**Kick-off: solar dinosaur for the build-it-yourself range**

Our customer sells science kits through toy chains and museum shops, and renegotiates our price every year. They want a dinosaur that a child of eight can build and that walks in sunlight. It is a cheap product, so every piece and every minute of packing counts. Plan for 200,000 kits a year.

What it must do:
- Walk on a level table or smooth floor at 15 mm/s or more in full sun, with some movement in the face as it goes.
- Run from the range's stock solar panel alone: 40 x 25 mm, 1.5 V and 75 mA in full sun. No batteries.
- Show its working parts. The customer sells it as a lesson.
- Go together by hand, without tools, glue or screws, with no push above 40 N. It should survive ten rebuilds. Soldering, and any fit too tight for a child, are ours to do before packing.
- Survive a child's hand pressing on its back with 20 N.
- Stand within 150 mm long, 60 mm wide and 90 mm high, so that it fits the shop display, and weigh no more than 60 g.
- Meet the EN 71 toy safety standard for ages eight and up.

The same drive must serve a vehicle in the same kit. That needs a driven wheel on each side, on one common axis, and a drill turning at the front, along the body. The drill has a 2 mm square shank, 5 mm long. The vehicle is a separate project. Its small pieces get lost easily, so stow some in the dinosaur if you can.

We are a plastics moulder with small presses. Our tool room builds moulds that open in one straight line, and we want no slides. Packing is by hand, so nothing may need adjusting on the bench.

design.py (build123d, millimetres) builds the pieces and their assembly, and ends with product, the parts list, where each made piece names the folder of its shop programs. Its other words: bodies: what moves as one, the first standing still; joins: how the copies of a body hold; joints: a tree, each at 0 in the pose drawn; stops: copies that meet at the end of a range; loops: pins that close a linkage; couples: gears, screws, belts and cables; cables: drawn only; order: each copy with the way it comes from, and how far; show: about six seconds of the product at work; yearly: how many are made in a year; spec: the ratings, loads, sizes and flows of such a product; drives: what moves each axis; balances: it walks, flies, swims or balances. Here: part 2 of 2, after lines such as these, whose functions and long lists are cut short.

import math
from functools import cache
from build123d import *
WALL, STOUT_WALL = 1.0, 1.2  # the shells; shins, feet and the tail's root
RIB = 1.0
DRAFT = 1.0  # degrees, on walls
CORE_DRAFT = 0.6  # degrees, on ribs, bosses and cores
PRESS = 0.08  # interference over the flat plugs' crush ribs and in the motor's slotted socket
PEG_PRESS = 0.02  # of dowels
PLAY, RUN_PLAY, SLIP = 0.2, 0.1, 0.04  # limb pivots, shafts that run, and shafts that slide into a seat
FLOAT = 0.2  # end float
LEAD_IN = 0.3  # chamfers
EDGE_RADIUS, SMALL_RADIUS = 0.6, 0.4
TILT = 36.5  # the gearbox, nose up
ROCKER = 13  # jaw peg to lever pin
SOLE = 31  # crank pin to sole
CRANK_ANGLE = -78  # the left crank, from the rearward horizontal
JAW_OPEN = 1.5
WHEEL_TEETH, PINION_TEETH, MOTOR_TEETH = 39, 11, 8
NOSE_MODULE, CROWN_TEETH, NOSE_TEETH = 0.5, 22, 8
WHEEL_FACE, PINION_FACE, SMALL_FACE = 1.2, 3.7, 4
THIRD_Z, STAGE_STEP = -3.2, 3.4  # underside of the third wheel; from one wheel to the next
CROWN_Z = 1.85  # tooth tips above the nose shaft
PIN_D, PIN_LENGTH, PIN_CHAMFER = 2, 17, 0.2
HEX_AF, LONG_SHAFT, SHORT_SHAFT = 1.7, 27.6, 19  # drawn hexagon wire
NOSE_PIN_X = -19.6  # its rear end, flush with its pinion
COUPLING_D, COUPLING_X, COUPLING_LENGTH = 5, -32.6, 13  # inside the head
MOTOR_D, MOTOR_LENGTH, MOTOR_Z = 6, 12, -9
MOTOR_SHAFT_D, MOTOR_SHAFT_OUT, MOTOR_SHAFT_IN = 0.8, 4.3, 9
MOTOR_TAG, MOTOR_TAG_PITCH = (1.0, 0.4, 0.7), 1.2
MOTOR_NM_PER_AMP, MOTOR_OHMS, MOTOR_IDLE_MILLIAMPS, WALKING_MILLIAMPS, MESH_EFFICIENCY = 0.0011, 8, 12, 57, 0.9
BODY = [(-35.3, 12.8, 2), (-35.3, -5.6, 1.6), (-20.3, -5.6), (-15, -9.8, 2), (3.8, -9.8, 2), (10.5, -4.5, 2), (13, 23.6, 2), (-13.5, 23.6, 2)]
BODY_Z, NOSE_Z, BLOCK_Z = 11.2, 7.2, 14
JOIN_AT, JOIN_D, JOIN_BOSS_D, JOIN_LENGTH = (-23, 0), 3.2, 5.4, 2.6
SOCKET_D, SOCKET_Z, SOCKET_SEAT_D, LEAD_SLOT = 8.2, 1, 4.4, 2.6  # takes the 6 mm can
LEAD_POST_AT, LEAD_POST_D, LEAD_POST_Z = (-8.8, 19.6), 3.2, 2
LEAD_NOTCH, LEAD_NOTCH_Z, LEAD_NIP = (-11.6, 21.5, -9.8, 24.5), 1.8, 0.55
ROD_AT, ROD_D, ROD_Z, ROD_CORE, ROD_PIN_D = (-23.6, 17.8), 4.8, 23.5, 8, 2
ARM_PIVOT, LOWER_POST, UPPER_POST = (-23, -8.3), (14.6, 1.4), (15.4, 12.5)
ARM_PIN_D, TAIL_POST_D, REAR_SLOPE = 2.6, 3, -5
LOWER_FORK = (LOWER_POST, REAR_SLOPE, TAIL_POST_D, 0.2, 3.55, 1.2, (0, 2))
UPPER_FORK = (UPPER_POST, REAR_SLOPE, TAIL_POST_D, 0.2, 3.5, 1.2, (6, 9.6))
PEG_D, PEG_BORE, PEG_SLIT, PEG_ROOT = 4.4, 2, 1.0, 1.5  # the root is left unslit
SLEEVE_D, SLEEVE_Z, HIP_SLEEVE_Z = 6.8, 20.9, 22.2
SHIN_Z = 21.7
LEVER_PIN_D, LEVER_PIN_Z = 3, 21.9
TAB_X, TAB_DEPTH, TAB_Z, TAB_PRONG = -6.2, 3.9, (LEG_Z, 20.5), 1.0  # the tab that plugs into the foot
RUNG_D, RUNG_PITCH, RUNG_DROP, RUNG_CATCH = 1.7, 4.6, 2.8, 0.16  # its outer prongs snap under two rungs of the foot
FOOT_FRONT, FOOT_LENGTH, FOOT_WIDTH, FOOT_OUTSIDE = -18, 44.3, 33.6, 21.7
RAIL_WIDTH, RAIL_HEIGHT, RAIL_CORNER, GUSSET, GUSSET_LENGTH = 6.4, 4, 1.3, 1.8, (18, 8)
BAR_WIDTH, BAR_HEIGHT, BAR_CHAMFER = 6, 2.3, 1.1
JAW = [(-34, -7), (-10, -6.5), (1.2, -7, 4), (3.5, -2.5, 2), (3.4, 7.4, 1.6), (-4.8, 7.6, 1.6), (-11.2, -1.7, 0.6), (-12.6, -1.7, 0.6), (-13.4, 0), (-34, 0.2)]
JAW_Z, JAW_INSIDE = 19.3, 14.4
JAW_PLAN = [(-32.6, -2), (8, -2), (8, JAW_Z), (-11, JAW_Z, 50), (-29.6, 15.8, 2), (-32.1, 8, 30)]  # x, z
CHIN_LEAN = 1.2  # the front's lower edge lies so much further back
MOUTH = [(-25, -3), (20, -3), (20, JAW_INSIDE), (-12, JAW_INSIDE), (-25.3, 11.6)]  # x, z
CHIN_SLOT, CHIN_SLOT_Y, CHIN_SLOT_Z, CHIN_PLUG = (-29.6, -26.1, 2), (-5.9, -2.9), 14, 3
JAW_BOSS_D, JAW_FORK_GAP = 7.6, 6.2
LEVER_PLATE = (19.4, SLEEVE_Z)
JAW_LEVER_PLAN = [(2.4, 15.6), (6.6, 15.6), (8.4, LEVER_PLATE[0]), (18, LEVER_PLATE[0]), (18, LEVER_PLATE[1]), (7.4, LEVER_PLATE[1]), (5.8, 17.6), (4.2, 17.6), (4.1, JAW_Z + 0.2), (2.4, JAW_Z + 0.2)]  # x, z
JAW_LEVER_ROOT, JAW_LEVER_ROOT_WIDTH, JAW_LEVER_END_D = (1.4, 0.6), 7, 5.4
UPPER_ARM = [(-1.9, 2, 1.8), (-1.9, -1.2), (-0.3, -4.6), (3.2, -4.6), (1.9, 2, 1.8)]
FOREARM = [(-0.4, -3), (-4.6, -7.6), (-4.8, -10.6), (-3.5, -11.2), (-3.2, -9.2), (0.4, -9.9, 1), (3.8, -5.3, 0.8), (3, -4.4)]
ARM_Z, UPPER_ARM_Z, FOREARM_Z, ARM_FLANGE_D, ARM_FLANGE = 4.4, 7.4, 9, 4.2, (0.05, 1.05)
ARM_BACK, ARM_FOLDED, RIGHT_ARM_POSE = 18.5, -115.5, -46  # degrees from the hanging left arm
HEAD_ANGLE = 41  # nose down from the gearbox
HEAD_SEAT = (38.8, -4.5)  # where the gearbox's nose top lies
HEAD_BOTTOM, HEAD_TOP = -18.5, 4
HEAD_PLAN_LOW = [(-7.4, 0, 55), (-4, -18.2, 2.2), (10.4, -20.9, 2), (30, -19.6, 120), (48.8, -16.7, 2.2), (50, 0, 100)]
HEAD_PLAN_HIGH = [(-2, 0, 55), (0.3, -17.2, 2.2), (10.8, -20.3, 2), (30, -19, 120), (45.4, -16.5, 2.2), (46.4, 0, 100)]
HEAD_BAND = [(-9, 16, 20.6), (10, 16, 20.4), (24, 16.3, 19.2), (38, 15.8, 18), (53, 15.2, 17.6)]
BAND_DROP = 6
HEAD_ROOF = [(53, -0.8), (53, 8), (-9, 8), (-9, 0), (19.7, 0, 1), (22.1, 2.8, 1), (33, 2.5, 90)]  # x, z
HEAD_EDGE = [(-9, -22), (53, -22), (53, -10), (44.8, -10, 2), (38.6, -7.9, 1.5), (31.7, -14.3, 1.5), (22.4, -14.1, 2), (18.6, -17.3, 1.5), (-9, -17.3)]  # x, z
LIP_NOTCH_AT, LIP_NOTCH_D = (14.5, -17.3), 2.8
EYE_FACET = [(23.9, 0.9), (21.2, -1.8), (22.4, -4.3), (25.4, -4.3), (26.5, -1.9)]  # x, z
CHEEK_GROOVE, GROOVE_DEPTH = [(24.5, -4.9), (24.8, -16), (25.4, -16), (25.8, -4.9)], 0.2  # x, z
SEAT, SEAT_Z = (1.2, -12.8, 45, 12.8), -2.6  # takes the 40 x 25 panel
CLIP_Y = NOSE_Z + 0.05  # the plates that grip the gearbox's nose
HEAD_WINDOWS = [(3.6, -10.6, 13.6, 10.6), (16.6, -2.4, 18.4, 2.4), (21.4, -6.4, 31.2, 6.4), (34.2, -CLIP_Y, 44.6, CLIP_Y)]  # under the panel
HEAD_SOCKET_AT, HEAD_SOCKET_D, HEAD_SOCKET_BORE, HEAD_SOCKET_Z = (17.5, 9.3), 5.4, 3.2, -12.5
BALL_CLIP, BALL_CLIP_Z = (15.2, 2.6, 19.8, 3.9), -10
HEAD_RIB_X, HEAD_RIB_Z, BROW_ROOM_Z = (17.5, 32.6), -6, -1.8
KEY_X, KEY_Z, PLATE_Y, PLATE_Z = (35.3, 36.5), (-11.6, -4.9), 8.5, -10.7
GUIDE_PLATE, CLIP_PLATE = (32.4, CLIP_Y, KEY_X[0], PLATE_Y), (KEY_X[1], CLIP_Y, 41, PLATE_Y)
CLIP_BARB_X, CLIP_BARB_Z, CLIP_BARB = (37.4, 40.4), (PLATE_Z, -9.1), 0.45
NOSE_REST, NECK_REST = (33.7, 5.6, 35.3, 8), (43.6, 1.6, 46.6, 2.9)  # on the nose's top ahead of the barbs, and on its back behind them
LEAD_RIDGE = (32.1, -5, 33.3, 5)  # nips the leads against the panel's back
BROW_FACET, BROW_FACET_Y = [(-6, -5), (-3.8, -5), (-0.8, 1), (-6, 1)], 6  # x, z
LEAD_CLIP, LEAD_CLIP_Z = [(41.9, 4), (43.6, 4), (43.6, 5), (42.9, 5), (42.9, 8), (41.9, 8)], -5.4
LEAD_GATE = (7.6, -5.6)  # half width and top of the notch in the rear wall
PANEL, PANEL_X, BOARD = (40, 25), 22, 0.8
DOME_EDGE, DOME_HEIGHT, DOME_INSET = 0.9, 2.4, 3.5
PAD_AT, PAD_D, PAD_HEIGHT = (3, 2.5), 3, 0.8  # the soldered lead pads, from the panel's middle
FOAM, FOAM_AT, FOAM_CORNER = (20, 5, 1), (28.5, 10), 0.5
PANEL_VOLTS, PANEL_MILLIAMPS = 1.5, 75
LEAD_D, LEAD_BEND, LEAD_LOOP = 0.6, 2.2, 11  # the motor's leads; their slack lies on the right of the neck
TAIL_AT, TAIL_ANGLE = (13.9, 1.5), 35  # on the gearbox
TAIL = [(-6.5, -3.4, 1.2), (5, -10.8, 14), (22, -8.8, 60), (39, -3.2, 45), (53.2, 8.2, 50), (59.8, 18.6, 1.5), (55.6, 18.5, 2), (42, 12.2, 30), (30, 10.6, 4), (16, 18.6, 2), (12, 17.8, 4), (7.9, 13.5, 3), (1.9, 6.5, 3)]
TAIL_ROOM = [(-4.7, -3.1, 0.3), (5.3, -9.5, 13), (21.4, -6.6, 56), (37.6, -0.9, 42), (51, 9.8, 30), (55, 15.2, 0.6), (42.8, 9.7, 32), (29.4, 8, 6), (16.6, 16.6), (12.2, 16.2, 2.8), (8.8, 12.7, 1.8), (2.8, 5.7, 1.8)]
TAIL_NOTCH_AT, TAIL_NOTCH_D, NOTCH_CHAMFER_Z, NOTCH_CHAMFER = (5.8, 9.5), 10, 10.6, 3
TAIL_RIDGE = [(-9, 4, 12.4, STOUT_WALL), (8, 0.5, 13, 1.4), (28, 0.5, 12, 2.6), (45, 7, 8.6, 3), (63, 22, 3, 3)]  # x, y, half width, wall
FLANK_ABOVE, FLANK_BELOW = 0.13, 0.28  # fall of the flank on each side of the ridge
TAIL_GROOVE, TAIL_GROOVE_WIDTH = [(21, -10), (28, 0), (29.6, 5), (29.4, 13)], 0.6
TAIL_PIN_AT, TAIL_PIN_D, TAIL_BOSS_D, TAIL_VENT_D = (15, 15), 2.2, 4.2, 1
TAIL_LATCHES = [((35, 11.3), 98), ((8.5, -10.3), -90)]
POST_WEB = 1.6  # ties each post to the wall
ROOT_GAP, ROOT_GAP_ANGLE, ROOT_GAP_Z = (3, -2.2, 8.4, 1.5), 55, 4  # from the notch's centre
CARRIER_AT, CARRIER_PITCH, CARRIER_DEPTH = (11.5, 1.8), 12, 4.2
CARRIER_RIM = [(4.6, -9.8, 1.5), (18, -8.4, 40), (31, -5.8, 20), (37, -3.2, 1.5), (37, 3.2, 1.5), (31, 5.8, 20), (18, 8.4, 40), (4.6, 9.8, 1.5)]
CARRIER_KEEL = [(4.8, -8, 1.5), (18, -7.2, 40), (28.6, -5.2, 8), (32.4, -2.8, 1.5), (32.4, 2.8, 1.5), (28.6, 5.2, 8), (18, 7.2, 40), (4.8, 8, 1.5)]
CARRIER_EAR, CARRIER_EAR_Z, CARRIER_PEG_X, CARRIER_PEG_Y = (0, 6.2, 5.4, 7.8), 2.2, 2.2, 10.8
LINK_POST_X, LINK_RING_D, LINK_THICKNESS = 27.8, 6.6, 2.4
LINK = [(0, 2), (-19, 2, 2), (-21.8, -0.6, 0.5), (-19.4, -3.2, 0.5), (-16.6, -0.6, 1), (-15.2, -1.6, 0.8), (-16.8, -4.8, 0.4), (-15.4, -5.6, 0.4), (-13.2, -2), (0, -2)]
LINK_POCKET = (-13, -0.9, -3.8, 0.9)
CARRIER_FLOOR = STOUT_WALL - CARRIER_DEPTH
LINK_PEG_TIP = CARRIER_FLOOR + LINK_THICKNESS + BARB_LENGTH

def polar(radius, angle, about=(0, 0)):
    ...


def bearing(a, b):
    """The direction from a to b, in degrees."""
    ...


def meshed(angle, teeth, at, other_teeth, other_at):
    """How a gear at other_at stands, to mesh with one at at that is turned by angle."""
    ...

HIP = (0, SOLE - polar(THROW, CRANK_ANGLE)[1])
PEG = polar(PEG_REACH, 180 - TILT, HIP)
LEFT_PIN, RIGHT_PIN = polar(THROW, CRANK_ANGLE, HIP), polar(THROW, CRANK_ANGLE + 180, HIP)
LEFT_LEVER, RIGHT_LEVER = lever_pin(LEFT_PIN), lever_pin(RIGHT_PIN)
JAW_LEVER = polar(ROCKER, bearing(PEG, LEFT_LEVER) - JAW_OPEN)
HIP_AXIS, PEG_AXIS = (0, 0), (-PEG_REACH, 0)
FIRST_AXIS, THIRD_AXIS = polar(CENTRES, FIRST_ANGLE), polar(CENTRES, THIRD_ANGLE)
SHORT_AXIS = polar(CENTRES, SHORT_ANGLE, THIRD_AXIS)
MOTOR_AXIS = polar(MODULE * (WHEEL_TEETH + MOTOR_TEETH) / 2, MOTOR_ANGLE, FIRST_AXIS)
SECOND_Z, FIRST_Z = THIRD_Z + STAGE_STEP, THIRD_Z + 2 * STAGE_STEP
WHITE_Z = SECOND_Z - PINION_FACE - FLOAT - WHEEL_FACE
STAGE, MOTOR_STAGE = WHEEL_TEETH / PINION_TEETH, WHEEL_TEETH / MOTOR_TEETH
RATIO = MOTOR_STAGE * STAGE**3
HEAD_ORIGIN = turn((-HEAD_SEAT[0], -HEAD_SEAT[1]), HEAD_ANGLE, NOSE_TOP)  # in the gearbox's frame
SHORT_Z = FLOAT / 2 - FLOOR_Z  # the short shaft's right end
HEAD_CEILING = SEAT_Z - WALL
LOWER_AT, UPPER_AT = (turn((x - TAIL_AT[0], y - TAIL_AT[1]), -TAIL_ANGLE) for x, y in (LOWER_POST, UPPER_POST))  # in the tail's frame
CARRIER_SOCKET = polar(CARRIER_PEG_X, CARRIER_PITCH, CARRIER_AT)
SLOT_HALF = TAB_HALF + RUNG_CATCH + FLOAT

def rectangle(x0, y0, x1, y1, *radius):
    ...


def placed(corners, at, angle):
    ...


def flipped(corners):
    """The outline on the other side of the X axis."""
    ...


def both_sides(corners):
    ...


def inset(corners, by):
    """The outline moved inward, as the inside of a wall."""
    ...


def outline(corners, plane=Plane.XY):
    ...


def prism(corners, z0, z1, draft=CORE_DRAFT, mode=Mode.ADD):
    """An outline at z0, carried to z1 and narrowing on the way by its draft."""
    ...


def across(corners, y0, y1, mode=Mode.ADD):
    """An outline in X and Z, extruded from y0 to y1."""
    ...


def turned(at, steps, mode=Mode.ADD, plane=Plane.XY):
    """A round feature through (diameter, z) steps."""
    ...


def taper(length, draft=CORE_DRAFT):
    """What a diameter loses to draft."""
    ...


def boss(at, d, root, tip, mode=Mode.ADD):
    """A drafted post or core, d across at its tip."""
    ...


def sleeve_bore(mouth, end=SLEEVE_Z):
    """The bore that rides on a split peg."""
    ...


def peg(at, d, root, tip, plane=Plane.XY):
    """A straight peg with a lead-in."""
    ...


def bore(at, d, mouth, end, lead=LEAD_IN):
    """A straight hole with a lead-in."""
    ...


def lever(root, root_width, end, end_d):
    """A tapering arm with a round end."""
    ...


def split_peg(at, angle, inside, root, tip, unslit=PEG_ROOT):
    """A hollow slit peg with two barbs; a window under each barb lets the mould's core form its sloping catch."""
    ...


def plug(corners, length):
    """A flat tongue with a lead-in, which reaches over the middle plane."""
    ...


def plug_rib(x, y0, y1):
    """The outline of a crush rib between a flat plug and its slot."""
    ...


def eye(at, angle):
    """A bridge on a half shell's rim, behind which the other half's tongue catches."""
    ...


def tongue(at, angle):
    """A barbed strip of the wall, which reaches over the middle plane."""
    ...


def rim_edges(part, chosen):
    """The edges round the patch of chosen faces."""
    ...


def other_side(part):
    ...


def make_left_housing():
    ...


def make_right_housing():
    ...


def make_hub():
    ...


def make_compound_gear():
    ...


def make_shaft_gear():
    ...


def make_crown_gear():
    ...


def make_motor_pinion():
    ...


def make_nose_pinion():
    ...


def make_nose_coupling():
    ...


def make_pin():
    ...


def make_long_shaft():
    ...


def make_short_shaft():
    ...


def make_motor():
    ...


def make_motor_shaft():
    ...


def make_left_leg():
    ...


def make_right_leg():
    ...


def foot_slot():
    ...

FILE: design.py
@cache
def make_left_foot():
    front, rear, outside = FOOT_FRONT, FOOT_FRONT + FOOT_LENGTH, -FOOT_OUTSIDE
    inside, wide = outside + RAIL_WIDTH, outside + RAIL_WIDTH + GUSSET
    first, second = front + GUSSET_LENGTH[0], rear - GUSSET_LENGTH[1]
    corners = [(front, outside + RAIL_CORNER), (front + RAIL_CORNER, outside), (rear - RAIL_CORNER, outside), (rear, outside + RAIL_CORNER)]
    rail = [*corners, (rear, wide), (second + GUSSET, wide), (second, inside), (first + GUSSET, inside), (first, wide), (front, wide)]
    with BuildPart() as foot:
        prism(rail, 0, RAIL_HEIGHT, DRAFT)
        chamfer(foot.edges().group_by(Axis.Z)[-1], LEAD_IN)
        for x in (front + LEAD_IN / 2, rear - BAR_WIDTH - LEAD_IN / 2):
            bar = rectangle(x, inside - RIB, x + BAR_WIDTH, outside + FOOT_WIDTH, RAIL_CORNER)
            with BuildPart() as toe_bar:
                prism(bar, 0, BAR_HEIGHT, DRAFT)
                chamfer(toe_bar.edges().group_by(Axis.Z)[-1], BAR_CHAMFER)
            prism(rectangle(x + 1.5, wide + STOUT_WALL, x + BAR_WIDTH - 1.5, outside + FOOT_WIDTH - 1.5, 0.5), 0, BAR_HEIGHT - STOUT_WALL, DRAFT, Mode.SUBTRACT)
        for x0, x1 in ((front + STOUT_WALL, TAB_X - SLOT_HALF - STOUT_WALL), (TAB_X + SLOT_HALF + STOUT_WALL, rear - STOUT_WALL)):
            prism(rectangle(x0, outside + STOUT_WALL, x1, inside - STOUT_WALL, 1), 0, RAIL_HEIGHT - STOUT_WALL, DRAFT, Mode.SUBTRACT)
        with BuildPart(mode=Mode.SUBTRACT):  # the slot, less two crush ribs that grip the middle prong and leave the outer ones free
            prism(foot_slot(), RAIL_HEIGHT, 0, 0)
            for rib in (plug_rib(TAB_X, -TAB_Z[1] - SLIP, PRESS / 2 - TAB_Z[1]), plug_rib(TAB_X, -PRESS / 2 - TAB_Z[0], SLIP - TAB_Z[0])):
                prism(rib, RAIL_HEIGHT, 0, 0, Mode.SUBTRACT)
        prism(inset(foot_slot(), -LEAD_IN / 2), RAIL_HEIGHT, RAIL_HEIGHT - STOUT_WALL, 10, Mode.SUBTRACT)
        for x in (TAB_X - RUNG_PITCH / 2, TAB_X + RUNG_PITCH / 2):
            turned((x, RAIL_HEIGHT - RUNG_DROP), [(RUNG_D, TAB_Z[0] - LEAD_IN), (RUNG_D, TAB_Z[1] + LEAD_IN)], plane=Plane.XZ)
    return foot.part


def make_right_foot():
    with BuildPart() as foot:
        add(make_left_foot())
        mirror(about=Plane.XZ, mode=Mode.REPLACE)
    return foot.part


# ---- Jaw, rocker and forearms
def jaw_plan(wall=0.0):
    """The jaw as seen from above, leaning back toward the chin's lower edge."""
    low, high = JAW[0][1] - 1, JAW[4][1] + 1
    lean = CHIN_LEAN / (JAW[-1][1] - JAW[0][1])
    with BuildPart() as plan:
        loft([outline([(x + (JAW[-1][1] - y) * lean, *rest) for x, *rest in inset(JAW_PLAN, wall)], Plane.XZ.offset(-y)) for y in (low, high)], ruled=True)
    return plan.part


def chin_slot(y, grow=0.0):
    return rectangle(CHIN_SLOT[0] - grow / 2, y - grow / 2, CHIN_SLOT[1] + grow / 2, y + CHIN_SLOT[2] + grow / 2)


def chin_core(slot, start):
    with BuildPart() as core:
        prism(slot, start, CHIN_SLOT_Z)
        add(jaw_plan(STOUT_WALL), mode=Mode.INTERSECT)
    return core.part


def jaw_half(hub_d):
    with BuildPart() as jaw:
        prism(JAW, 0, JAW_Z + 1, CORE_DRAFT)
        add(jaw_plan(), mode=Mode.INTERSECT)
        fillet([edge for edge in rim_edges(jaw.part, lambda face: face.normal_at().Z > 0.025) if edge.center().Z > LEAD_IN], SMALL_RADIUS)
        across(MOUTH, -10, 10, Mode.SUBTRACT)
        with BuildPart(mode=Mode.SUBTRACT):
            prism(inset([c[:2] for c in JAW], WALL + taper(MOUTH[-1][1]) / 2), MOUTH[-1][1] - 1, JAW_Z)
            add(jaw_plan(WALL), mode=Mode.INTERSECT)
            prism(rectangle(JAW[0][0] - 1, -10, MOUTH[0][0] + LEAD_IN, 10), 0, JAW_Z, 0, Mode.SUBTRACT)
            boss((0, 0), hub_d, JAW_Z, JAW_INSIDE - 1, Mode.SUBTRACT)
        add(chin_core(rectangle(JAW[0][0], CHIN_SLOT_Y[1], CHIN_SLOT[1], CHIN_SLOT_Y[1] + CHIN_SLOT[2]), 0), mode=Mode.SUBTRACT)
    return jaw.part


def make_left_jaw():
    with BuildPart() as jaw:
        add(jaw_half(SLEEVE_D))
        turned((0, 0), [(SLEEVE_D - FLOAT, BLOCK_Z + FLOAT), (SLEEVE_D - FLOAT + taper(JAW_Z - BLOCK_Z), JAW_Z), (JAW_BOSS_D, JAW_Z), (JAW_BOSS_D - 1, SLEEVE_Z)])
        with BuildPart():
            prism(lever(JAW_LEVER_ROOT, JAW_LEVER_ROOT_WIDTH, JAW_LEVER, JAW_LEVER_END_D), JAW_INSIDE, SLEEVE_Z + 1)
            across(JAW_LEVER_PLAN, -10, 10, Mode.INTERSECT)
        sleeve_bore(BLOCK_Z + FLOAT)
        bore(JAW_LEVER, LEVER_PIN_D + PLAY, *LEVER_PLATE, LEAD_IN / 2)
        prism(chin_slot(CHIN_SLOT_Y[0]), 0, CHIN_PLUG, 0, Mode.SUBTRACT)
        add(chin_core(chin_slot(CHIN_SLOT_Y[0]), CHIN_PLUG), mode=Mode.SUBTRACT)
    return jaw.part


def jaw_fork():
    return rectangle(0, -JAW_FORK_GAP / 2, SLEEVE_D, JAW_FORK_GAP / 2)


def make_right_jaw():
    with BuildPart() as jaw:
        add(jaw_half(SLEEVE_D + PLAY + 2 * WALL))
        boss((0, 0), SLEEVE_D + PLAY, JAW_Z, JAW_INSIDE, Mode.SUBTRACT)
        prism(jaw_fork(), JAW_Z, JAW_INSIDE, mode=Mode.SUBTRACT)
        # the plug slides in, and grips by a crush rib above and below
        plug(chin_slot(CHIN_SLOT_Y[0], -SLIP), CHIN_PLUG)
        plug(plug_rib(sum(CHIN_SLOT[:2]) / 2, CHIN_SLOT_Y[0] - PRESS / 2, CHIN_SLOT_Y[0] + CHIN_SLOT[2] + PRESS / 2), CHIN_PLUG)
        mirror(about=Plane.XY, mode=Mode.REPLACE)
    return jaw.part


def make_rocker():
    with BuildPart() as rocker:
        prism(lever((0, 0), SLEEVE_D - FLOAT, (ROCKER, 0), JAW_LEVER_END_D), *LEVER_PLATE, DRAFT)
        boss((0, 0), JAW_BOSS_D, *LEVER_PLATE)
        boss((0, 0), SLEEVE_D, LEVER_PLATE[0], BLOCK_Z + FLOAT)
        sleeve_bore(BLOCK_Z + FLOAT)
        bore((ROCKER, 0), LEVER_PIN_D + PLAY, *LEVER_PLATE, LEAD_IN / 2)
        mirror(about=Plane.XY, mode=Mode.REPLACE)
    return rocker.part


@cache
def make_left_arm():
    with BuildPart() as arm:
        prism(FOREARM, ARM_Z, FOREARM_Z, 0)
        chamfer(arm.edges().group_by(Axis.Z)[-1], LEAD_IN)
        prism(UPPER_ARM, ARM_Z, UPPER_ARM_Z, 0)
        turned((0, 0), [(ARM_FLANGE_D, ARM_FLANGE[0]), (ARM_FLANGE_D, ARM_FLANGE[1]), (ARM_PIN_D, ARM_FLANGE[1]), (ARM_PIN_D, ARM_Z)])
    return arm.part


def make_right_arm():
    return other_side(make_left_arm())


# ---- Head and solar panel
def head_solid(wall=0.0):
    """The head's outer form, or with a wall its room, before its roof and lower edge are cut."""

    def plan(half, z):
        return outline(inset(half + flipped(half[1:-1]), wall), Plane.XY.offset(z))

    def band(x, rim, low):
        slope = (rim - low) / BAND_DROP
        half = [(rim - wall * math.hypot(1, slope) + slope * z, z) for z in (HEAD_BOTTOM - 1, HEAD_TOP + 1)]
        return outline(half + [(-y, z) for y, z in reversed(half)], Plane.YZ.offset(x))

    with BuildPart() as head:
        loft([plan(HEAD_PLAN_LOW, HEAD_BOTTOM), plan(HEAD_PLAN_HIGH, HEAD_TOP)], ruled=True)
        loft([band(*row) for row in HEAD_BAND], mode=Mode.INTERSECT)
    return head.part


def rear_gate():
    half, top = LEAD_GATE
    return outline([(-half - 1, HEAD_BOTTOM), (half + 1, HEAD_BOTTOM), (half, top, 1), (-half, top, 1)], Plane.YZ.offset(SEAT[2] - LEAD_IN))


def make_head():
    width, ceiling = HEAD_PLAN_LOW[2][1] - 1, HEAD_CEILING
    with BuildPart() as head:
        add(head_solid())
        across(HEAD_ROOF, width, -width, Mode.SUBTRACT)
        fillet(rim_edges(head.part, lambda face: face.normal_at().Z > 0.6 and abs(face.normal_at().Y) < 0.01), SMALL_RADIUS)
        with BuildPart(mode=Mode.SUBTRACT):  # the room, which rises beside the seat under the brows
            add(head_solid(WALL))
            split(bisect_by=Plane.XY.offset(BROW_ROOM_Z), keep=Keep.BOTTOM)
            prism(rectangle(SEAT[0] - 4 * WALL, SEAT[1] - WALL, SEAT[2] + 3 * WALL, SEAT[3] + WALL), HEAD_TOP, ceiling, DRAFT, Mode.SUBTRACT)
            for x in HEAD_RIB_X:
                for rib in both_sides(rectangle(x - STOUT_WALL / 2, HEAD_SOCKET_AT[1], x + STOUT_WALL / 2, -width)):
                    prism(rib, BROW_ROOM_Z, HEAD_RIB_Z, mode=Mode.SUBTRACT)
            with BuildPart(mode=Mode.SUBTRACT):  # the wall keeps its thickness behind the eye and the groove
                prism(rectangle(EYE_FACET[1][0] - WALL, width, HEAD_RIB_X[1], -width), HEAD_TOP, HEAD_BOTTOM)
                add(head_solid(WALL + GROOVE_DEPTH), mode=Mode.SUBTRACT)
        with BuildPart(mode=Mode.SUBTRACT):  # groove down each cheek
            across(CHEEK_GROOVE, width, -width)
            add(head_solid(GROOVE_DEPTH), mode=Mode.SUBTRACT)
        for side in (1, -1):  # facet for the eye's sticker
            with BuildPart(mode=Mode.SUBTRACT):
                across(EYE_FACET, 0, side * width)
                add(head_solid(GROOVE_DEPTH), mode=Mode.SUBTRACT)
        across(HEAD_EDGE, width, -width, Mode.SUBTRACT)
        turned(LIP_NOTCH_AT, [(LIP_NOTCH_D, width), (LIP_NOTCH_D, -width)], Mode.SUBTRACT, Plane.XZ)
        extrude(rear_gate(), 5 * WALL, mode=Mode.SUBTRACT)
        prism(rectangle(*SEAT, 0.6), HEAD_TOP, SEAT_Z, DRAFT, Mode.SUBTRACT)
        across(BROW_FACET, -BROW_FACET_Y, BROW_FACET_Y, Mode.SUBTRACT)
        prism(rectangle(*LEAD_RIDGE), SEAT_Z, SEAT_Z + FOAM[2] - LEAD_NIP, 25)
        for window in HEAD_WINDOWS:
            prism(rectangle(*window), SEAT_Z, ceiling, 0, Mode.SUBTRACT)
        for side in (1, -1):  # sockets and ball clip for the kit's other builds
            at = (HEAD_SOCKET_AT[0], side * HEAD_SOCKET_AT[1])
            boss(at, HEAD_SOCKET_D, ceiling, HEAD_SOCKET_Z)
            boss(at, HEAD_SOCKET_BORE, HEAD_SOCKET_Z, ceiling, Mode.SUBTRACT)
            # barb that catches in the gearbox's nose; its ramp takes up the play and lets go under a pull
            low, high = CLIP_BARB_Z
            barb = [(CLIP_Y + LEAD_IN, low), (CLIP_Y + LEAD_IN, ceiling), (CLIP_Y, ceiling), (CLIP_Y, high), (CLIP_Y - CLIP_BARB, high - CLIP_BARB), (CLIP_Y - CLIP_BARB, high - CLIP_BARB - FLOAT / 2), (CLIP_Y + FLOAT / 2, low)]
            extrude(outline([(side * y, z) for y, z in barb], Plane.YZ.offset(CLIP_BARB_X[0])), CLIP_BARB_X[1] - CLIP_BARB_X[0])
        for sizes, bottom in ((BALL_CLIP, BALL_CLIP_Z), (GUIDE_PLATE, PLATE_Z), (CLIP_PLATE, PLATE_Z)):
            for plate in both_sides(rectangle(*sizes)):
                prism(plate, ceiling, bottom)
        for clip in both_sides(LEAD_CLIP):
            prism(clip, SEAT_Z, LEAD_CLIP_Z, 0)
        for rest in both_sides(rectangle(*NOSE_REST)):
            prism(rest, SEAT_Z, HEAD_SEAT[1] - taper(NOSE_REST[1], DRAFT) / 2, 0)
        with BuildPart():  # the rests that end on the nose's back
            for rest in both_sides(rectangle(*NECK_REST)):
                prism(rest, ceiling, HEAD_BOTTOM)
            split(bisect_by=Plane((HEAD_SEAT[0], 0, HEAD_SEAT[1] - taper(NECK_REST[1], DRAFT) / 2)).rotated((0, HEAD_ANGLE, 0)), keep=Keep.TOP)
    return head.part


def make_foam_strip():
    with BuildPart() as foam:
        prism(rectangle(-FOAM[0] / 2, -FOAM[1] / 2, FOAM[0] / 2, FOAM[1] / 2, FOAM_CORNER), 0, FOAM[2], 0)
    return foam.part


def make_solar_panel():
    """Sold complete: silicon strips in series on a board, under a dome of resin, with two solder pads on the back."""
    edge = rectangle(-PANEL[0] / 2, -PANEL[1] / 2, PANEL[0] / 2, PANEL[1] / 2, 0.5)
    with BuildPart() as panel:
        prism(edge, 0, BOARD + DOME_EDGE, 0)
        loft([outline(inset(edge, DOME_INSET * share**2), Plane.XY.offset(BOARD + DOME_EDGE + (DOME_HEIGHT - DOME_EDGE) * share)) for share in (0, 0.6, 1)])
        for side in (-1, 1):
            turned((PAD_AT[0], side * PAD_AT[1]), [(PAD_D, 0), (PAD_D / 2, -PAD_HEIGHT)])
    return panel.part


# ---- Tail
def tail_flank(depth=0.0, room=False):
    """All that lies a depth under the tail's ridged flank, or under its wall."""
    reach = 24
    rows = [(x, y, z - (wall if room else depth)) for x, y, z, wall in TAIL_RIDGE]
    with BuildPart() as flank:
        loft([outline([(y - reach, -10), (y + reach, -10), (y + reach, z - reach * FLANK_ABOVE), (y, z, 6), (y - reach, z - reach * FLANK_BELOW)], Plane.YZ.offset(x)) for x, y, z in rows])
    return flank.part


def tail_notch(wall=0.0):
    d = TAIL_NOTCH_D + 2 * wall
    turned(TAIL_NOTCH_AT, [(d - LEAD_IN, 0), (d, NOTCH_CHAMFER_Z - wall / 2), (d + 2 * NOTCH_CHAMFER, NOTCH_CHAMFER_Z + NOTCH_CHAMFER - wall / 2)], Mode.SUBTRACT)


def fork_holes():
    """Where the prongs of the gearbox's lower fork pass the tail's root wall."""
    back, root = LOWER_FORK[4:6]
    return [placed(corners, LOWER_AT, REAR_SLOPE - TAIL_ANGLE) for corners in both_sides(rectangle(-back - WALL, POST_WEB / 2, -TAIL_POST_D / 2, TAIL_POST_D / 2 + root + 2 * FLOAT))]


def post_web(at, start, end, width=POST_WEB):
    """A web along the line on which the tail is plugged on."""
    return placed(rectangle(start, -width / 2, end, width / 2), at, REAR_SLOPE - TAIL_ANGLE)


def root_gap():
    return placed(rectangle(*ROOT_GAP), TAIL_NOTCH_AT, ROOT_GAP_ANGLE)


@cache
def tail_shell():
    """What both tail halves have."""
    high = TAIL_RIDGE[1][2] + STOUT_WALL
    lower, upper = LOWER_FORK[-1][1] + FLOAT / 2, UPPER_FORK[-1][0] - FLOAT / 2
    with BuildPart() as tail:
        prism(TAIL, 0, high, DRAFT)
        add(tail_flank(), mode=Mode.INTERSECT)
        fillet(rim_edges(tail.part, lambda face: face.normal_at().Z > 0.6), EDGE_RADIUS)
        tail_notch()
        with BuildPart(mode=Mode.SUBTRACT):  # the room, less its bosses and the post for the lower fork
            prism(TAIL_ROOM, 0, high, DRAFT)
            add(tail_flank(room=True), mode=Mode.INTERSECT)
            tail_notch(STOUT_WALL)
            turned(LOWER_AT, [(TAIL_POST_D, 0), (TAIL_POST_D, lower), (TAIL_POST_D + taper(high), high)], Mode.SUBTRACT)
            prism(post_web(LOWER_AT, -TAIL_POST_D, 0), 0, lower, 0, Mode.SUBTRACT)
            prism(post_web(LOWER_AT, -TAIL_POST_D, 0, TAIL_POST_D + FLOAT), high, lower, mode=Mode.SUBTRACT)
            boss(TAIL_PIN_AT, TAIL_BOSS_D, high, 0, Mode.SUBTRACT)
            boss(CARRIER_SOCKET, TAIL_BOSS_D, high, CARRIER_EAR[3], Mode.SUBTRACT)
        # the post for the upper fork stands in the notch
        turned(UPPER_AT, [(TAIL_POST_D + taper(upper), 0), (TAIL_POST_D, upper), (TAIL_POST_D, UPPER_FORK[-1][1])])
        prism(post_web(UPPER_AT, 0, TAIL_POST_D + LEAD_IN), 0, upper)
        with BuildPart(mode=Mode.SUBTRACT):  # groove round the tail
            prism([(x + TAIL_GROOVE_WIDTH / 2, y) for x, y in TAIL_GROOVE] + [(x - TAIL_GROOVE_WIDTH / 2, y) for x, y in reversed(TAIL_GROOVE)], 0, high, 0)
            with BuildPart(mode=Mode.SUBTRACT):
                prism(inset(TAIL, GROOVE_DEPTH), 0, high, DRAFT)
                add(tail_flank(GROOVE_DEPTH), mode=Mode.INTERSECT)
        bore(CARRIER_SOCKET, TAIL_PIN_D, CARRIER_EAR[3], CARRIER_PEG_Y + FLOAT)
        for at in (LOWER_AT, TAIL_PIN_AT):
            boss(at, TAIL_VENT_D, high, high / 2, Mode.SUBTRACT)
        for hole in fork_holes():
            prism(hole, 0, lower, mode=Mode.SUBTRACT)
        prism(root_gap(), 0, ROOT_GAP_Z, mode=Mode.SUBTRACT)
    return tail.part


def make_left_tail():
    with BuildPart() as tail:
        add(tail_shell())
        bore(TAIL_PIN_AT, TAIL_PIN_D, 0, JOIN_LENGTH + FLOAT)
        for latch in TAIL_LATCHES:
            eye(*latch)
    return tail.part


def make_right_tail():
    with BuildPart() as tail:
        add(tail_shell())
        peg(TAIL_PIN_AT, TAIL_PIN_D + PEG_PRESS, 0, -JOIN_LENGTH)
        for latch in TAIL_LATCHES:
            tongue(*latch)
        mirror(about=Plane.XY, mode=Mode.REPLACE)
    return tail.part


def make_tail_carrier():
    with BuildPart() as carrier:
        loft([outline(CARRIER_RIM), outline(CARRIER_KEEL, Plane.XY.offset(-CARRIER_DEPTH))], ruled=True)
        for ear in both_sides(rectangle(*CARRIER_EAR)):
            prism(ear, 0, CARRIER_EAR_Z, 0)
            prism(ear, 0, -CARRIER_EAR_Z, 0)
        loft([outline(inset(CARRIER_RIM, STOUT_WALL)), outline(inset(CARRIER_KEEL, WALL), Plane.XY.offset(CARRIER_FLOOR))], ruled=True, mode=Mode.SUBTRACT)
        for side in (1, -1):
            peg((CARRIER_PEG_X, 0), TAIL_PIN_D + 2 * PEG_PRESS, side * CARRIER_EAR[3], side * CARRIER_PEG_Y, Plane.XZ)
        split_peg((LINK_POST_X, 0), 90, -CARRIER_DEPTH, CARRIER_FLOOR, LINK_PEG_TIP, LEAD_IN)
    return carrier.part


def make_tail_link():
    with BuildPart() as link:
        prism(LINK, 0, LINK_THICKNESS, DRAFT)
        boss((0, 0), LINK_RING_D, 0, LINK_THICKNESS)
        prism(rectangle(*LINK_POCKET, 0.6), 0, LINK_THICKNESS - STOUT_WALL, DRAFT, Mode.SUBTRACT)
        bore((0, 0), PEG_D, 0, LINK_THICKNESS)
        prism(rectangle(0, -PEG_SLIT / 2, LINK_RING_D, PEG_SLIT / 2), 0, LINK_THICKNESS, 0, Mode.SUBTRACT)  # slit, so that the ring springs
    return link.part


# ---- Where the pieces stand
def side_view(at, angle=0):
    return Location(Plane.XZ) * Pos(*at) * Rot(0, 0, angle)


def on_gearbox(at, z=0, angle=0):
    return GEARBOX * Pos(*at, z) * Rot(0, 0, angle)


def on_nose_shaft(x, angle=0):
    """Z along the nose shaft, forward."""
    return GEARBOX * Pos(x, SHORT_AXIS[1], 0) * Rot(0, -90, 0) * Rot(0, 0, angle)


def point(place, *at):
    return [round(v, 4) for v in (place * Pos(*at)).position]


def way(place, *direction):
    return [round(b - a, 4) for a, b in zip(point(place, 0, 0, 0), point(place, *direction))]


UPRIGHT = Rot(-90, 0, 0)  # from a side view to a piece that is drawn from above
GEARBOX = side_view(HIP, -TILT)
HEAD = on_gearbox(HEAD_ORIGIN, 0, HEAD_ANGLE) * UPRIGHT
PANEL_PLACE = HEAD * Pos(PANEL_X, 0, SEAT_Z + FOAM[2])
TAIL_PLACE = on_gearbox(TAIL_AT, 0, TAIL_ANGLE)
CARRIER = TAIL_PLACE * Pos(*CARRIER_AT) * Rot(0, 0, CARRIER_PITCH) * UPRIGHT
LEFT_LEG = side_view(LEFT_PIN)

RIGHT_LEG = side_view(RIGHT_PIN, bearing(RIGHT_PIN, RIGHT_LEVER) - bearing(LEFT_PIN, LEFT_LEVER))
UNDER_LEG = Pos(0, -SOLE) * UPRIGHT

HIP_TURN = CRANK_ANGLE + TILT
THIRD_TURN = meshed(HIP_TURN, WHEEL_TEETH, HIP_AXIS, PINION_TEETH, THIRD_AXIS)
SHORT_TURN = meshed(THIRD_TURN, PINION_TEETH, THIRD_AXIS, WHEEL_TEETH, SHORT_AXIS)
SECOND_TURN = meshed(THIRD_TURN, WHEEL_TEETH, THIRD_AXIS, PINION_TEETH, HIP_AXIS)
FIRST_TURN = meshed(SECOND_TURN, WHEEL_TEETH, HIP_AXIS, PINION_TEETH, FIRST_AXIS)
MOTOR_TURN = meshed(FIRST_TURN, WHEEL_TEETH, FIRST_AXIS, MOTOR_TEETH, MOTOR_AXIS)
NOSE_TURN = 180 / NOSE_TEETH - (SHORT_TURN - 180) * CROWN_TEETH / NOSE_TEETH

if __name__ == "__main__":
    hub, compound_gear, shaft_gear, pin, foam_strip = make_hub(), make_compound_gear(), make_shaft_gear(), make_pin(), make_foam_strip()
    assembly = Compound(children=[
        GEARBOX * make_right_housing(),  # Right housing-1
        GEARBOX * make_left_housing(),  # Left housing-1
        on_gearbox(MOTOR_AXIS, MOTOR_Z) * make_motor(),  # Motor-1
        on_gearbox(MOTOR_AXIS, MOTOR_Z + MOTOR_LENGTH) * make_motor_shaft(),  # Motor shaft-1
        on_gearbox(MOTOR_AXIS, MOTOR_Z + MOTOR_LENGTH + MOTOR_SHAFT_OUT - SMALL_FACE, MOTOR_TURN) * make_motor_pinion(),  # Motor pinion-1
        on_gearbox(FIRST_AXIS) * pin,  # Pin-1
        on_gearbox(THIRD_AXIS) * pin,  # Pin-2
        on_gearbox(FIRST_AXIS, FIRST_Z, FIRST_TURN) * compound_gear,  # Compound gear-1
        on_gearbox(HIP_AXIS, SECOND_Z, SECOND_TURN) * compound_gear,  # Compound gear-2
        on_gearbox(THIRD_AXIS, THIRD_Z, THIRD_TURN) * compound_gear,  # Compound gear-3
        on_gearbox(HIP_AXIS, 0, HIP_TURN) * make_long_shaft(),  # Long shaft-1
        on_gearbox(HIP_AXIS, WHITE_Z, HIP_TURN) * shaft_gear,  # Shaft gear-1
        on_gearbox(SHORT_AXIS, SHORT_Z + SHORT_SHAFT / 2, SHORT_TURN) * make_short_shaft(),  # Short shaft-1
        on_gearbox(SHORT_AXIS, WHITE_Z, SHORT_TURN) * shaft_gear,  # Shaft gear-2
        on_gearbox(SHORT_AXIS, CROWN_Z, SHORT_TURN) * make_crown_gear(),  # Crown gear-1
        on_nose_shaft(NOSE_PIN_X - PIN_LENGTH / 2) * pin,  # Pin-3
        on_nose_shaft(NOSE_PIN_X - SMALL_FACE, NOSE_TURN) * Rot(180, 0, 0) * make_nose_pinion(),  # Nose pinion-1
        on_nose_shaft(COUPLING_X) * make_nose_coupling(),  # Nose coupling-1
        on_gearbox(HIP_AXIS, BODY_Z, HIP_TURN) * hub,  # Hub-1
        on_gearbox(HIP_AXIS, -BODY_Z, HIP_TURN + 180) * Rot(180, 0, 0) * hub,  # Hub-2
        on_gearbox(ARM_PIVOT, 0, TILT) * make_left_arm(),  # Left arm-1
        on_gearbox(ARM_PIVOT, 0, TILT + RIGHT_ARM_POSE) * make_right_arm(),  # Right arm-1
        HEAD * make_head(),  # Head-1
        *[HEAD * Pos(FOAM_AT[0], side * FOAM_AT[1], SEAT_Z) * foam_strip for side in (-1, 1)],  # Foam strip
        PANEL_PLACE * make_solar_panel(),  # Solar panel-1
        TAIL_PLACE * make_left_tail(),  # Left tail-1
        TAIL_PLACE * make_right_tail(),  # Right tail-1
        CARRIER * make_tail_carrier(),  # Tail carrier-1
        CARRIER * Pos(LINK_POST_X, 0, CARRIER_FLOOR) * make_tail_link(),  # Tail link-1
        LEFT_LEG * make_left_leg(),  # Left leg-1
        RIGHT_LEG * make_right_leg(),  # Right leg-1
        LEFT_LEG * UNDER_LEG * make_left_foot(),  # Left foot-1
        RIGHT_LEG * UNDER_LEG * make_right_foot(),  # Right foot-1
        side_view(PEG, JAW_OPEN) * make_left_jaw(),  # Left jaw-1
        side_view(PEG, JAW_OPEN) * make_right_jaw(),  # Right jaw-1
        side_view(PEG, bearing(PEG, RIGHT_LEVER)) * make_rocker(),  # Rocker-1
    ])

GREEN, SMOKED, CLEAR = "#9bd41e plastic", "#16160f clear plastic", "#eef4f2 clear plastic"
CROSSWISE = way(GEARBOX, 0, 0, 1)  # toward the left
LEFT, RIGHT = CROSSWISE, way(GEARBOX, 0, 0, -1)
HIP_NM_PER_MILLIAMP = MOTOR_NM_PER_AMP / 1000 * RATIO * MESH_EFFICIENCY**4
HIP_SPEED = math.degrees((PANEL_VOLTS - MOTOR_OHMS * WALKING_MILLIAMPS / 1000) / MOTOR_NM_PER_AMP) / RATIO
MOTOR_NAME = "coreless DC motor 6 x 12, 1.5 V 0.1 W"


def made(material, finish, *names):
    return {name: {"folder": name.lower().replace(" ", "_"), "material": material, "finish": finish} for name in names}


def hinge(name, on, moves, at, axis=CROSSWISE, **more):
    return {"name": name, "type": "hinge", "on": on, "moves": moves, "at": at, "axis": axis, **more}


def in_view(at, z):
    return point(side_view(at), 0, 0, z)


def mesh(follows, drive, ratio, follower, driver):
    return {"follows": follows, "drive": drive, "ratio": ratio, "between": [follower, driver]}


def put(copies, source=None, travel=30):
    return {"put": copies.split(", "), **({"from": source, "travel": travel} if source else {})}


def lead(side, finish):
    """From a pad on the panel's back, over the head's ridge and behind its clip, along the neck, through the housing's notch and round its post to a tag of the motor."""
    pad, under_board, clip = PANEL_X + PAD_AT[0] + PAD_D / 2, SEAT_Z + FOAM[2] - LEAD_NIP / 2, side * (LEAD_CLIP[3][1] + 1.1)
    top, apart = BODY[-1][1], side * (LEAD_D / 2 + 0.05)
    notch, in_notch = (LEAD_NOTCH[0] + LEAD_NOTCH[2]) / 2 + apart, LEAD_NIP / 2 - LEAD_NOTCH_Z
    tag_y, tag_z = MOTOR_AXIS[1] + side * MOTOR_TAG_PITCH / 2, MOTOR_Z - MOTOR_TAG[2] / 2
    coil, quarter = (LEAD_POST_D + LEAD_D) / 2 + FLOAT, -1.2
    route = [
        (HEAD, (pad, side * PAD_AT[1], under_board - 0.05), (1, 0, 0)),
        (HEAD, (HEAD_RIB_X[1], side * (PAD_AT[1] + 1), under_board), (1, side * 0.3, 0)),
        (HEAD, (LEAD_CLIP[0][0], clip, under_board - 0.05), (1, 0, 0)),
        (HEAD, (LEAD_CLIP[0][0] + LEAD_BEND, clip, under_board - LEAD_BEND), (0, 0, -1)),
        (HEAD, (SEAT[2] + 2, clip + 0.3, LEAD_GATE[1] - 1.4), (1, 0.3, 0)),
        (GEARBOX, (ROD_AT[0] - 1.5, top + apart, -LEAD_LOOP / 2 - 2 * side - 1), (1, 0, side / 2 - 1.5)),
        (GEARBOX, (ROD_AT[0] + 2.6, top + apart, -LEAD_LOOP), (1, 0, 0)),
        (GEARBOX, (ROD_AT[0] + 6 + apart, top + 1.2 + apart, -LEAD_LOOP / 2 - 1 - apart), (0.2, 0.2, 1)),
        (GEARBOX, (notch - LEAD_BEND - apart, top + LEAD_BEND + apart + FLOAT, in_notch), (1, 0, 0)),
        (GEARBOX, (notch, top + FLOAT, in_notch), (0, -1, 0)),
        (GEARBOX, (notch, top - WALL - FLOAT, in_notch), (0, -1, 0)),
        *[(GEARBOX, (*polar(coil, 180 + 90 * k, LEAD_POST_AT), in_notch + quarter * (k + 0.5) - 1.2 * apart), (*polar(coil * math.pi / 2, 270 + 90 * k), quarter)) for k in range(6)],
        (GEARBOX, (MOTOR_AXIS[0] - SOCKET_D / 2 - 1, tag_y, tag_z), (1, 0, 0)),
        (GEARBOX, (MOTOR_AXIS[0] - MOTOR_TAG[0], tag_y, tag_z), (1, 0, 0)),
    ]
    return {"d": LEAD_D, "finish": finish, "through": [["gearbox", point(place, *at), way(place, *heading)] for place, at, heading in route]}


product = {
    "name": "Solar dinosaur",
    "yearly": 200000,
    "pieces": {
        **made("ABS", GREEN, "Head", "Left jaw", "Right jaw", "Left arm", "Right arm", "Left tail", "Right tail", "Tail carrier", "Tail link", "Nose coupling"),
        **made("ABS", CLEAR, "Left leg", "Right leg"),  # transparent ABS too, from polished moulds: the gears show through the thighs
        **made("ABS", SMOKED, "Left housing", "Right housing", "Hub", "Rocker", "Left foot", "Right foot"),  # transparent ABS (MABS)
        **made("acetal (POM)", "white plastic", "Motor pinion", "Nose pinion", "Shaft gear"),
        **made("acetal (POM)", "#f2c018 plastic", "Compound gear"),
        **made("acetal (POM)", "#d8281c plastic", "Crown gear"),
        **made("cold-heading steel C10C", "nickel", "Pin", "Long shaft", "Short shaft"),
        **made("foam", "white foam", "Foam strip"),
        "Solar panel": {"bought": "epoxy solar panel 40 x 25, 1.5 V 75 mA, with solder pads", "material": "epoxy", "finish": "#0c0e1c plastic", "grams": 4.1},
        "Motor": {"bought": MOTOR_NAME, "material": "steel", "finish": "nickel", "grams": 1.4},
        "Motor shaft": {"bought": MOTOR_NAME, "material": "steel", "finish": "steel", "grams": 0.05},
    },
    "bodies": {
        "gearbox": ["Right housing-1", "Left housing-1"],
        "rotor": ["Motor shaft-1", "Motor pinion-1"],
        "first gear": ["Compound gear-1"],
        "second gear": ["Compound gear-2"],
        "third gear": ["Compound gear-3"],
        "cranks": ["Long shaft-1", "Shaft gear-1", "Hub-1", "Hub-2"],
        "crown shaft": ["Short shaft-1", "Shaft gear-2", "Crown gear-1"],
        "nose shaft": ["Pin-3", "Nose pinion-1", "Nose coupling-1"],
        "left leg": ["Left leg-1", "Left foot-1"],
        "right leg": ["Right leg-1", "Right foot-1"],
        "jaw": ["Left jaw-1", "Right jaw-1"],
        "rocker": ["Rocker-1"],
        "left arm": ["Left arm-1"],
        "right arm": ["Right arm-1"],
    },
    "joins": [
        ["Left housing-1", "Right housing-1", "snap"],
        ["Motor-1", "Right housing-1", "press"],
        ["Motor pinion-1", "Motor shaft-1", "press"],
        *[[part, "Long shaft-1", "press"] for part in ("Shaft gear-1", "Hub-1", "Hub-2")],
        *[[part, "Short shaft-1", "press"] for part in ("Shaft gear-2", "Crown gear-1")],
        *[[part, "Pin-3", "press"] for part in ("Nose pinion-1", "Nose coupling-1")],
        *[[part, f"{side} housing-1", "snap"] for side in ("Left", "Right") for part in ("Head-1", f"{side} tail-1")],
        *[[f"Foam strip-{k}", part, "glue"] for k in (1, 2) for part in ("Head-1", "Solar panel-1")],
        ["Left tail-1", "Right tail-1", "snap"],
        *[["Tail carrier-1", part, "press"] for part in ("Left tail-1", "Right tail-1")],  # shut in between them
        ["Tail link-1", "Tail carrier-1", "snap"],
        *[[f"{side} foot-1", f"{side} leg-1", "snap"] for side in ("Left", "Right")],
        ["Left jaw-1", "Right jaw-1", "press"],  # the left peg's barbs and the rocker's boss keep the halves from parting
        *[[f"{side} arm-1", f"{side} housing-1", "snap"] for side in ("Left", "Right")],
        ["Left leg-1", "Hub-1", "snap"],
        ["Right leg-1", "Hub-2", "snap"],
        ["Left jaw-1", "Left housing-1", "snap"],
        ["Rocker-1", "Right housing-1", "snap"],
    ],
    "joints": [
        hinge("hip", "gearbox", "cranks", point(GEARBOX, 0, 0, 0)),
        hinge("third gear", "gearbox", "third gear", point(GEARBOX, *THIRD_AXIS, THIRD_Z)),
        hinge("second gear", "gearbox", "second gear", point(GEARBOX, 0, 0, SECOND_Z)),
        hinge("first gear", "gearbox", "first gear", point(GEARBOX, *FIRST_AXIS, FIRST_Z)),
        hinge("motor", "gearbox", "rotor", point(GEARBOX, *MOTOR_AXIS, 0)),
        hinge("crown shaft", "gearbox", "crown shaft", point(GEARBOX, *SHORT_AXIS, 0)),
        hinge("nose shaft", "gearbox", "nose shaft", point(GEARBOX, COUPLING_X, SHORT_AXIS[1], 0), way(GEARBOX, -1, 0, 0)),
        hinge("left leg", "cranks", "left leg", in_view(LEFT_PIN, SHIN_Z - 3)),
        hinge("right leg", "cranks", "right leg", in_view(RIGHT_PIN, 3 - SHIN_Z)),
        hinge("jaw", "gearbox", "jaw", in_view(PEG, JAW_Z)),
        hinge("rocker", "gearbox", "rocker", in_view(PEG, -JAW_Z)),
        hinge("left arm", "gearbox", "left arm", point(GEARBOX, *ARM_PIVOT, 3), range=[ARM_FOLDED, ARM_BACK], holds_by=["Left arm-1", "Left housing-1"]),
        hinge("right arm", "gearbox", "right arm", point(GEARBOX, *ARM_PIVOT, -3), range=[ARM_FOLDED - RIGHT_ARM_POSE, ARM_BACK - RIGHT_ARM_POSE], holds_by=["Right arm-1", "Right housing-1"]),
    ],
    "stops": [{"joint": f"{side.lower()} arm", "at": end - pose, "between": [f"{side} arm-1", f"{side} housing-1"]} for side, pose in (("Left", 0), ("Right", RIGHT_ARM_POSE)) for end in (ARM_FOLDED, ARM_BACK)],
    "loops": [
        {"between": ["left leg", "jaw"], "at": in_view(LEFT_LEVER, sum(LEVER_PLATE) / 2), "axis": CROSSWISE},
        {"between": ["right leg", "rocker"], "at": in_view(RIGHT_LEVER, -sum(LEVER_PLATE) / 2), "axis": CROSSWISE},
    ],
    "couples": [
        mesh("third gear", "hip", -STAGE, "Compound gear-3", "Shaft gear-1"),
        mesh("second gear", "third gear", -STAGE, "Compound gear-2", "Compound gear-3"),
        mesh("first gear", "second gear", -STAGE, "Compound gear-1", "Compound gear-2"),
        mesh("motor", "first gear", -MOTOR_STAGE, "Motor pinion-1", "Compound gear-1"),
        mesh("crown shaft", "third gear", -1 / STAGE, "Shaft gear-2", "Compound gear-3"),
        mesh("nose shaft", "crown shaft", -CROWN_TEETH / NOSE_TEETH, "Nose pinion-1", "Crown gear-1"),
    ],
    # The panel's 75 mA, not the motor's stall, limits the peak torque.
    "drives": [{
        "joint": "hip",
        "by": ["Motor-1", "Motor shaft-1"],
        "rated": round((WALKING_MILLIAMPS - MOTOR_IDLE_MILLIAMPS) * HIP_NM_PER_MILLIAMP, 4),
        "peak": round((PANEL_MILLIAMPS - MOTOR_IDLE_MILLIAMPS) * HIP_NM_PER_MILLIAMP, 4),
        "speed": round(HIP_SPEED),
    }],
    "balances": True,
    # One rail: the panel, 1.5 V and 75 mA in full sun, feeds the motor directly through the red and the black lead (0.05 mm2).
    # There is no driver, switch, cell, brake or sensor: shade stops the toy.
    "cables": [lead(-1, "red plastic"), lead(1, "black plastic")],
    "order": [
        put("Right housing-1"),
        # The motor comes soldered to the panel, and is fed through the head's rear window before the panel is stuck down.
        {"group": "motor", "steps": [put("Motor-1, Motor shaft-1"), put("Motor pinion-1", LEFT, 8)]},
        {"group": "head", "steps": [put("Head-1"), put("Foam strip-1, Foam strip-2", way(HEAD, 0, 0, 1), 10), put("Solar panel-1", way(HEAD, 0, 0, 1), 10)]},
        put("@motor", LEFT),
        put("Pin-1, Pin-2", LEFT),
        # The maker presses each white gear onto the near end of its shaft, which bottoms in the press's nest.
        {"group": "long shaft", "steps": [put("Long shaft-1"), put("Shaft gear-1", RIGHT, 12)]},
        {"group": "short shaft", "steps": [put("Short shaft-1"), put("Shaft gear-2", RIGHT, 10)]},
        # The right hub goes in first: it is the hip shaft's bearing and stop while the gears are meshed.
        put("Hub-2", RIGHT, 15),
        put("@long shaft", LEFT),
        put("@short shaft", LEFT),
        put("Compound gear-3", LEFT),
        put("Compound gear-2", LEFT),
        put("Compound gear-1", LEFT),
        {"group": "nose shaft", "steps": [put("Pin-3"), put("Nose pinion-1", way(GEARBOX, 1, 0, 0), 8), put("Nose coupling-1", way(GEARBOX, -1, 0, 0), 8)]},
        put("@nose shaft", LEFT),
        put("Crown gear-1", LEFT),
        put("Left housing-1", LEFT),
        put("Hub-1", LEFT, 15),
        put("Left arm-1", way(GEARBOX, 0, -1, 0), 15),
        put("Right arm-1", way(GEARBOX, 0, -1, 0), 15),
        put("@head", way(HEAD, 0, 0, 1)),
        {"group": "carrier", "steps": [put("Tail carrier-1"), put("Tail link-1", way(CARRIER, 0, 0, 1), 10)]},
        {"group": "tail", "steps": [put("Right tail-1"), put("@carrier", LEFT), put("Left tail-1", LEFT)]},
        put("@tail", way(GEARBOX, *polar(1, REAR_SLOPE), 0), 20),
        {"group": "left leg", "steps": [put("Left leg-1"), put("Left foot-1", way(LEFT_LEG, 0, -1, 0), 10)]},
        put("@left leg", LEFT, 45),
        {"group": "right leg", "steps": [put("Right leg-1"), put("Right foot-1", way(RIGHT_LEG, 0, -1, 0), 10)]},
        put("@right leg", RIGHT, 45),
        put("Left jaw-1", LEFT),
        put("Right jaw-1", RIGHT),
        put("Rocker-1", RIGHT, 15),
    ],
    "show": [
        {"move": {"left arm": RIGHT_ARM_POSE, "right arm": 0}, "seconds": 0.7},
        {"move": {"left arm": 0, "right arm": -RIGHT_ARM_POSE}, "seconds": 0.7},
        {"move": {"hip": 1080}, "seconds": round(1080 / HIP_SPEED, 1), "steady": True},
    ],
    "spec": {
        "size": [133, 51, 79],
        "grams": 42,
        "loads": [{"on": "Left housing-1", "newtons": 20, "way": [0, 0, -1]}],  # a child's hand on its back
        "volts": PANEL_VOLTS,
        "watts": round(PANEL_VOLTS * PANEL_MILLIAMPS / 1000, 2),
    },
}
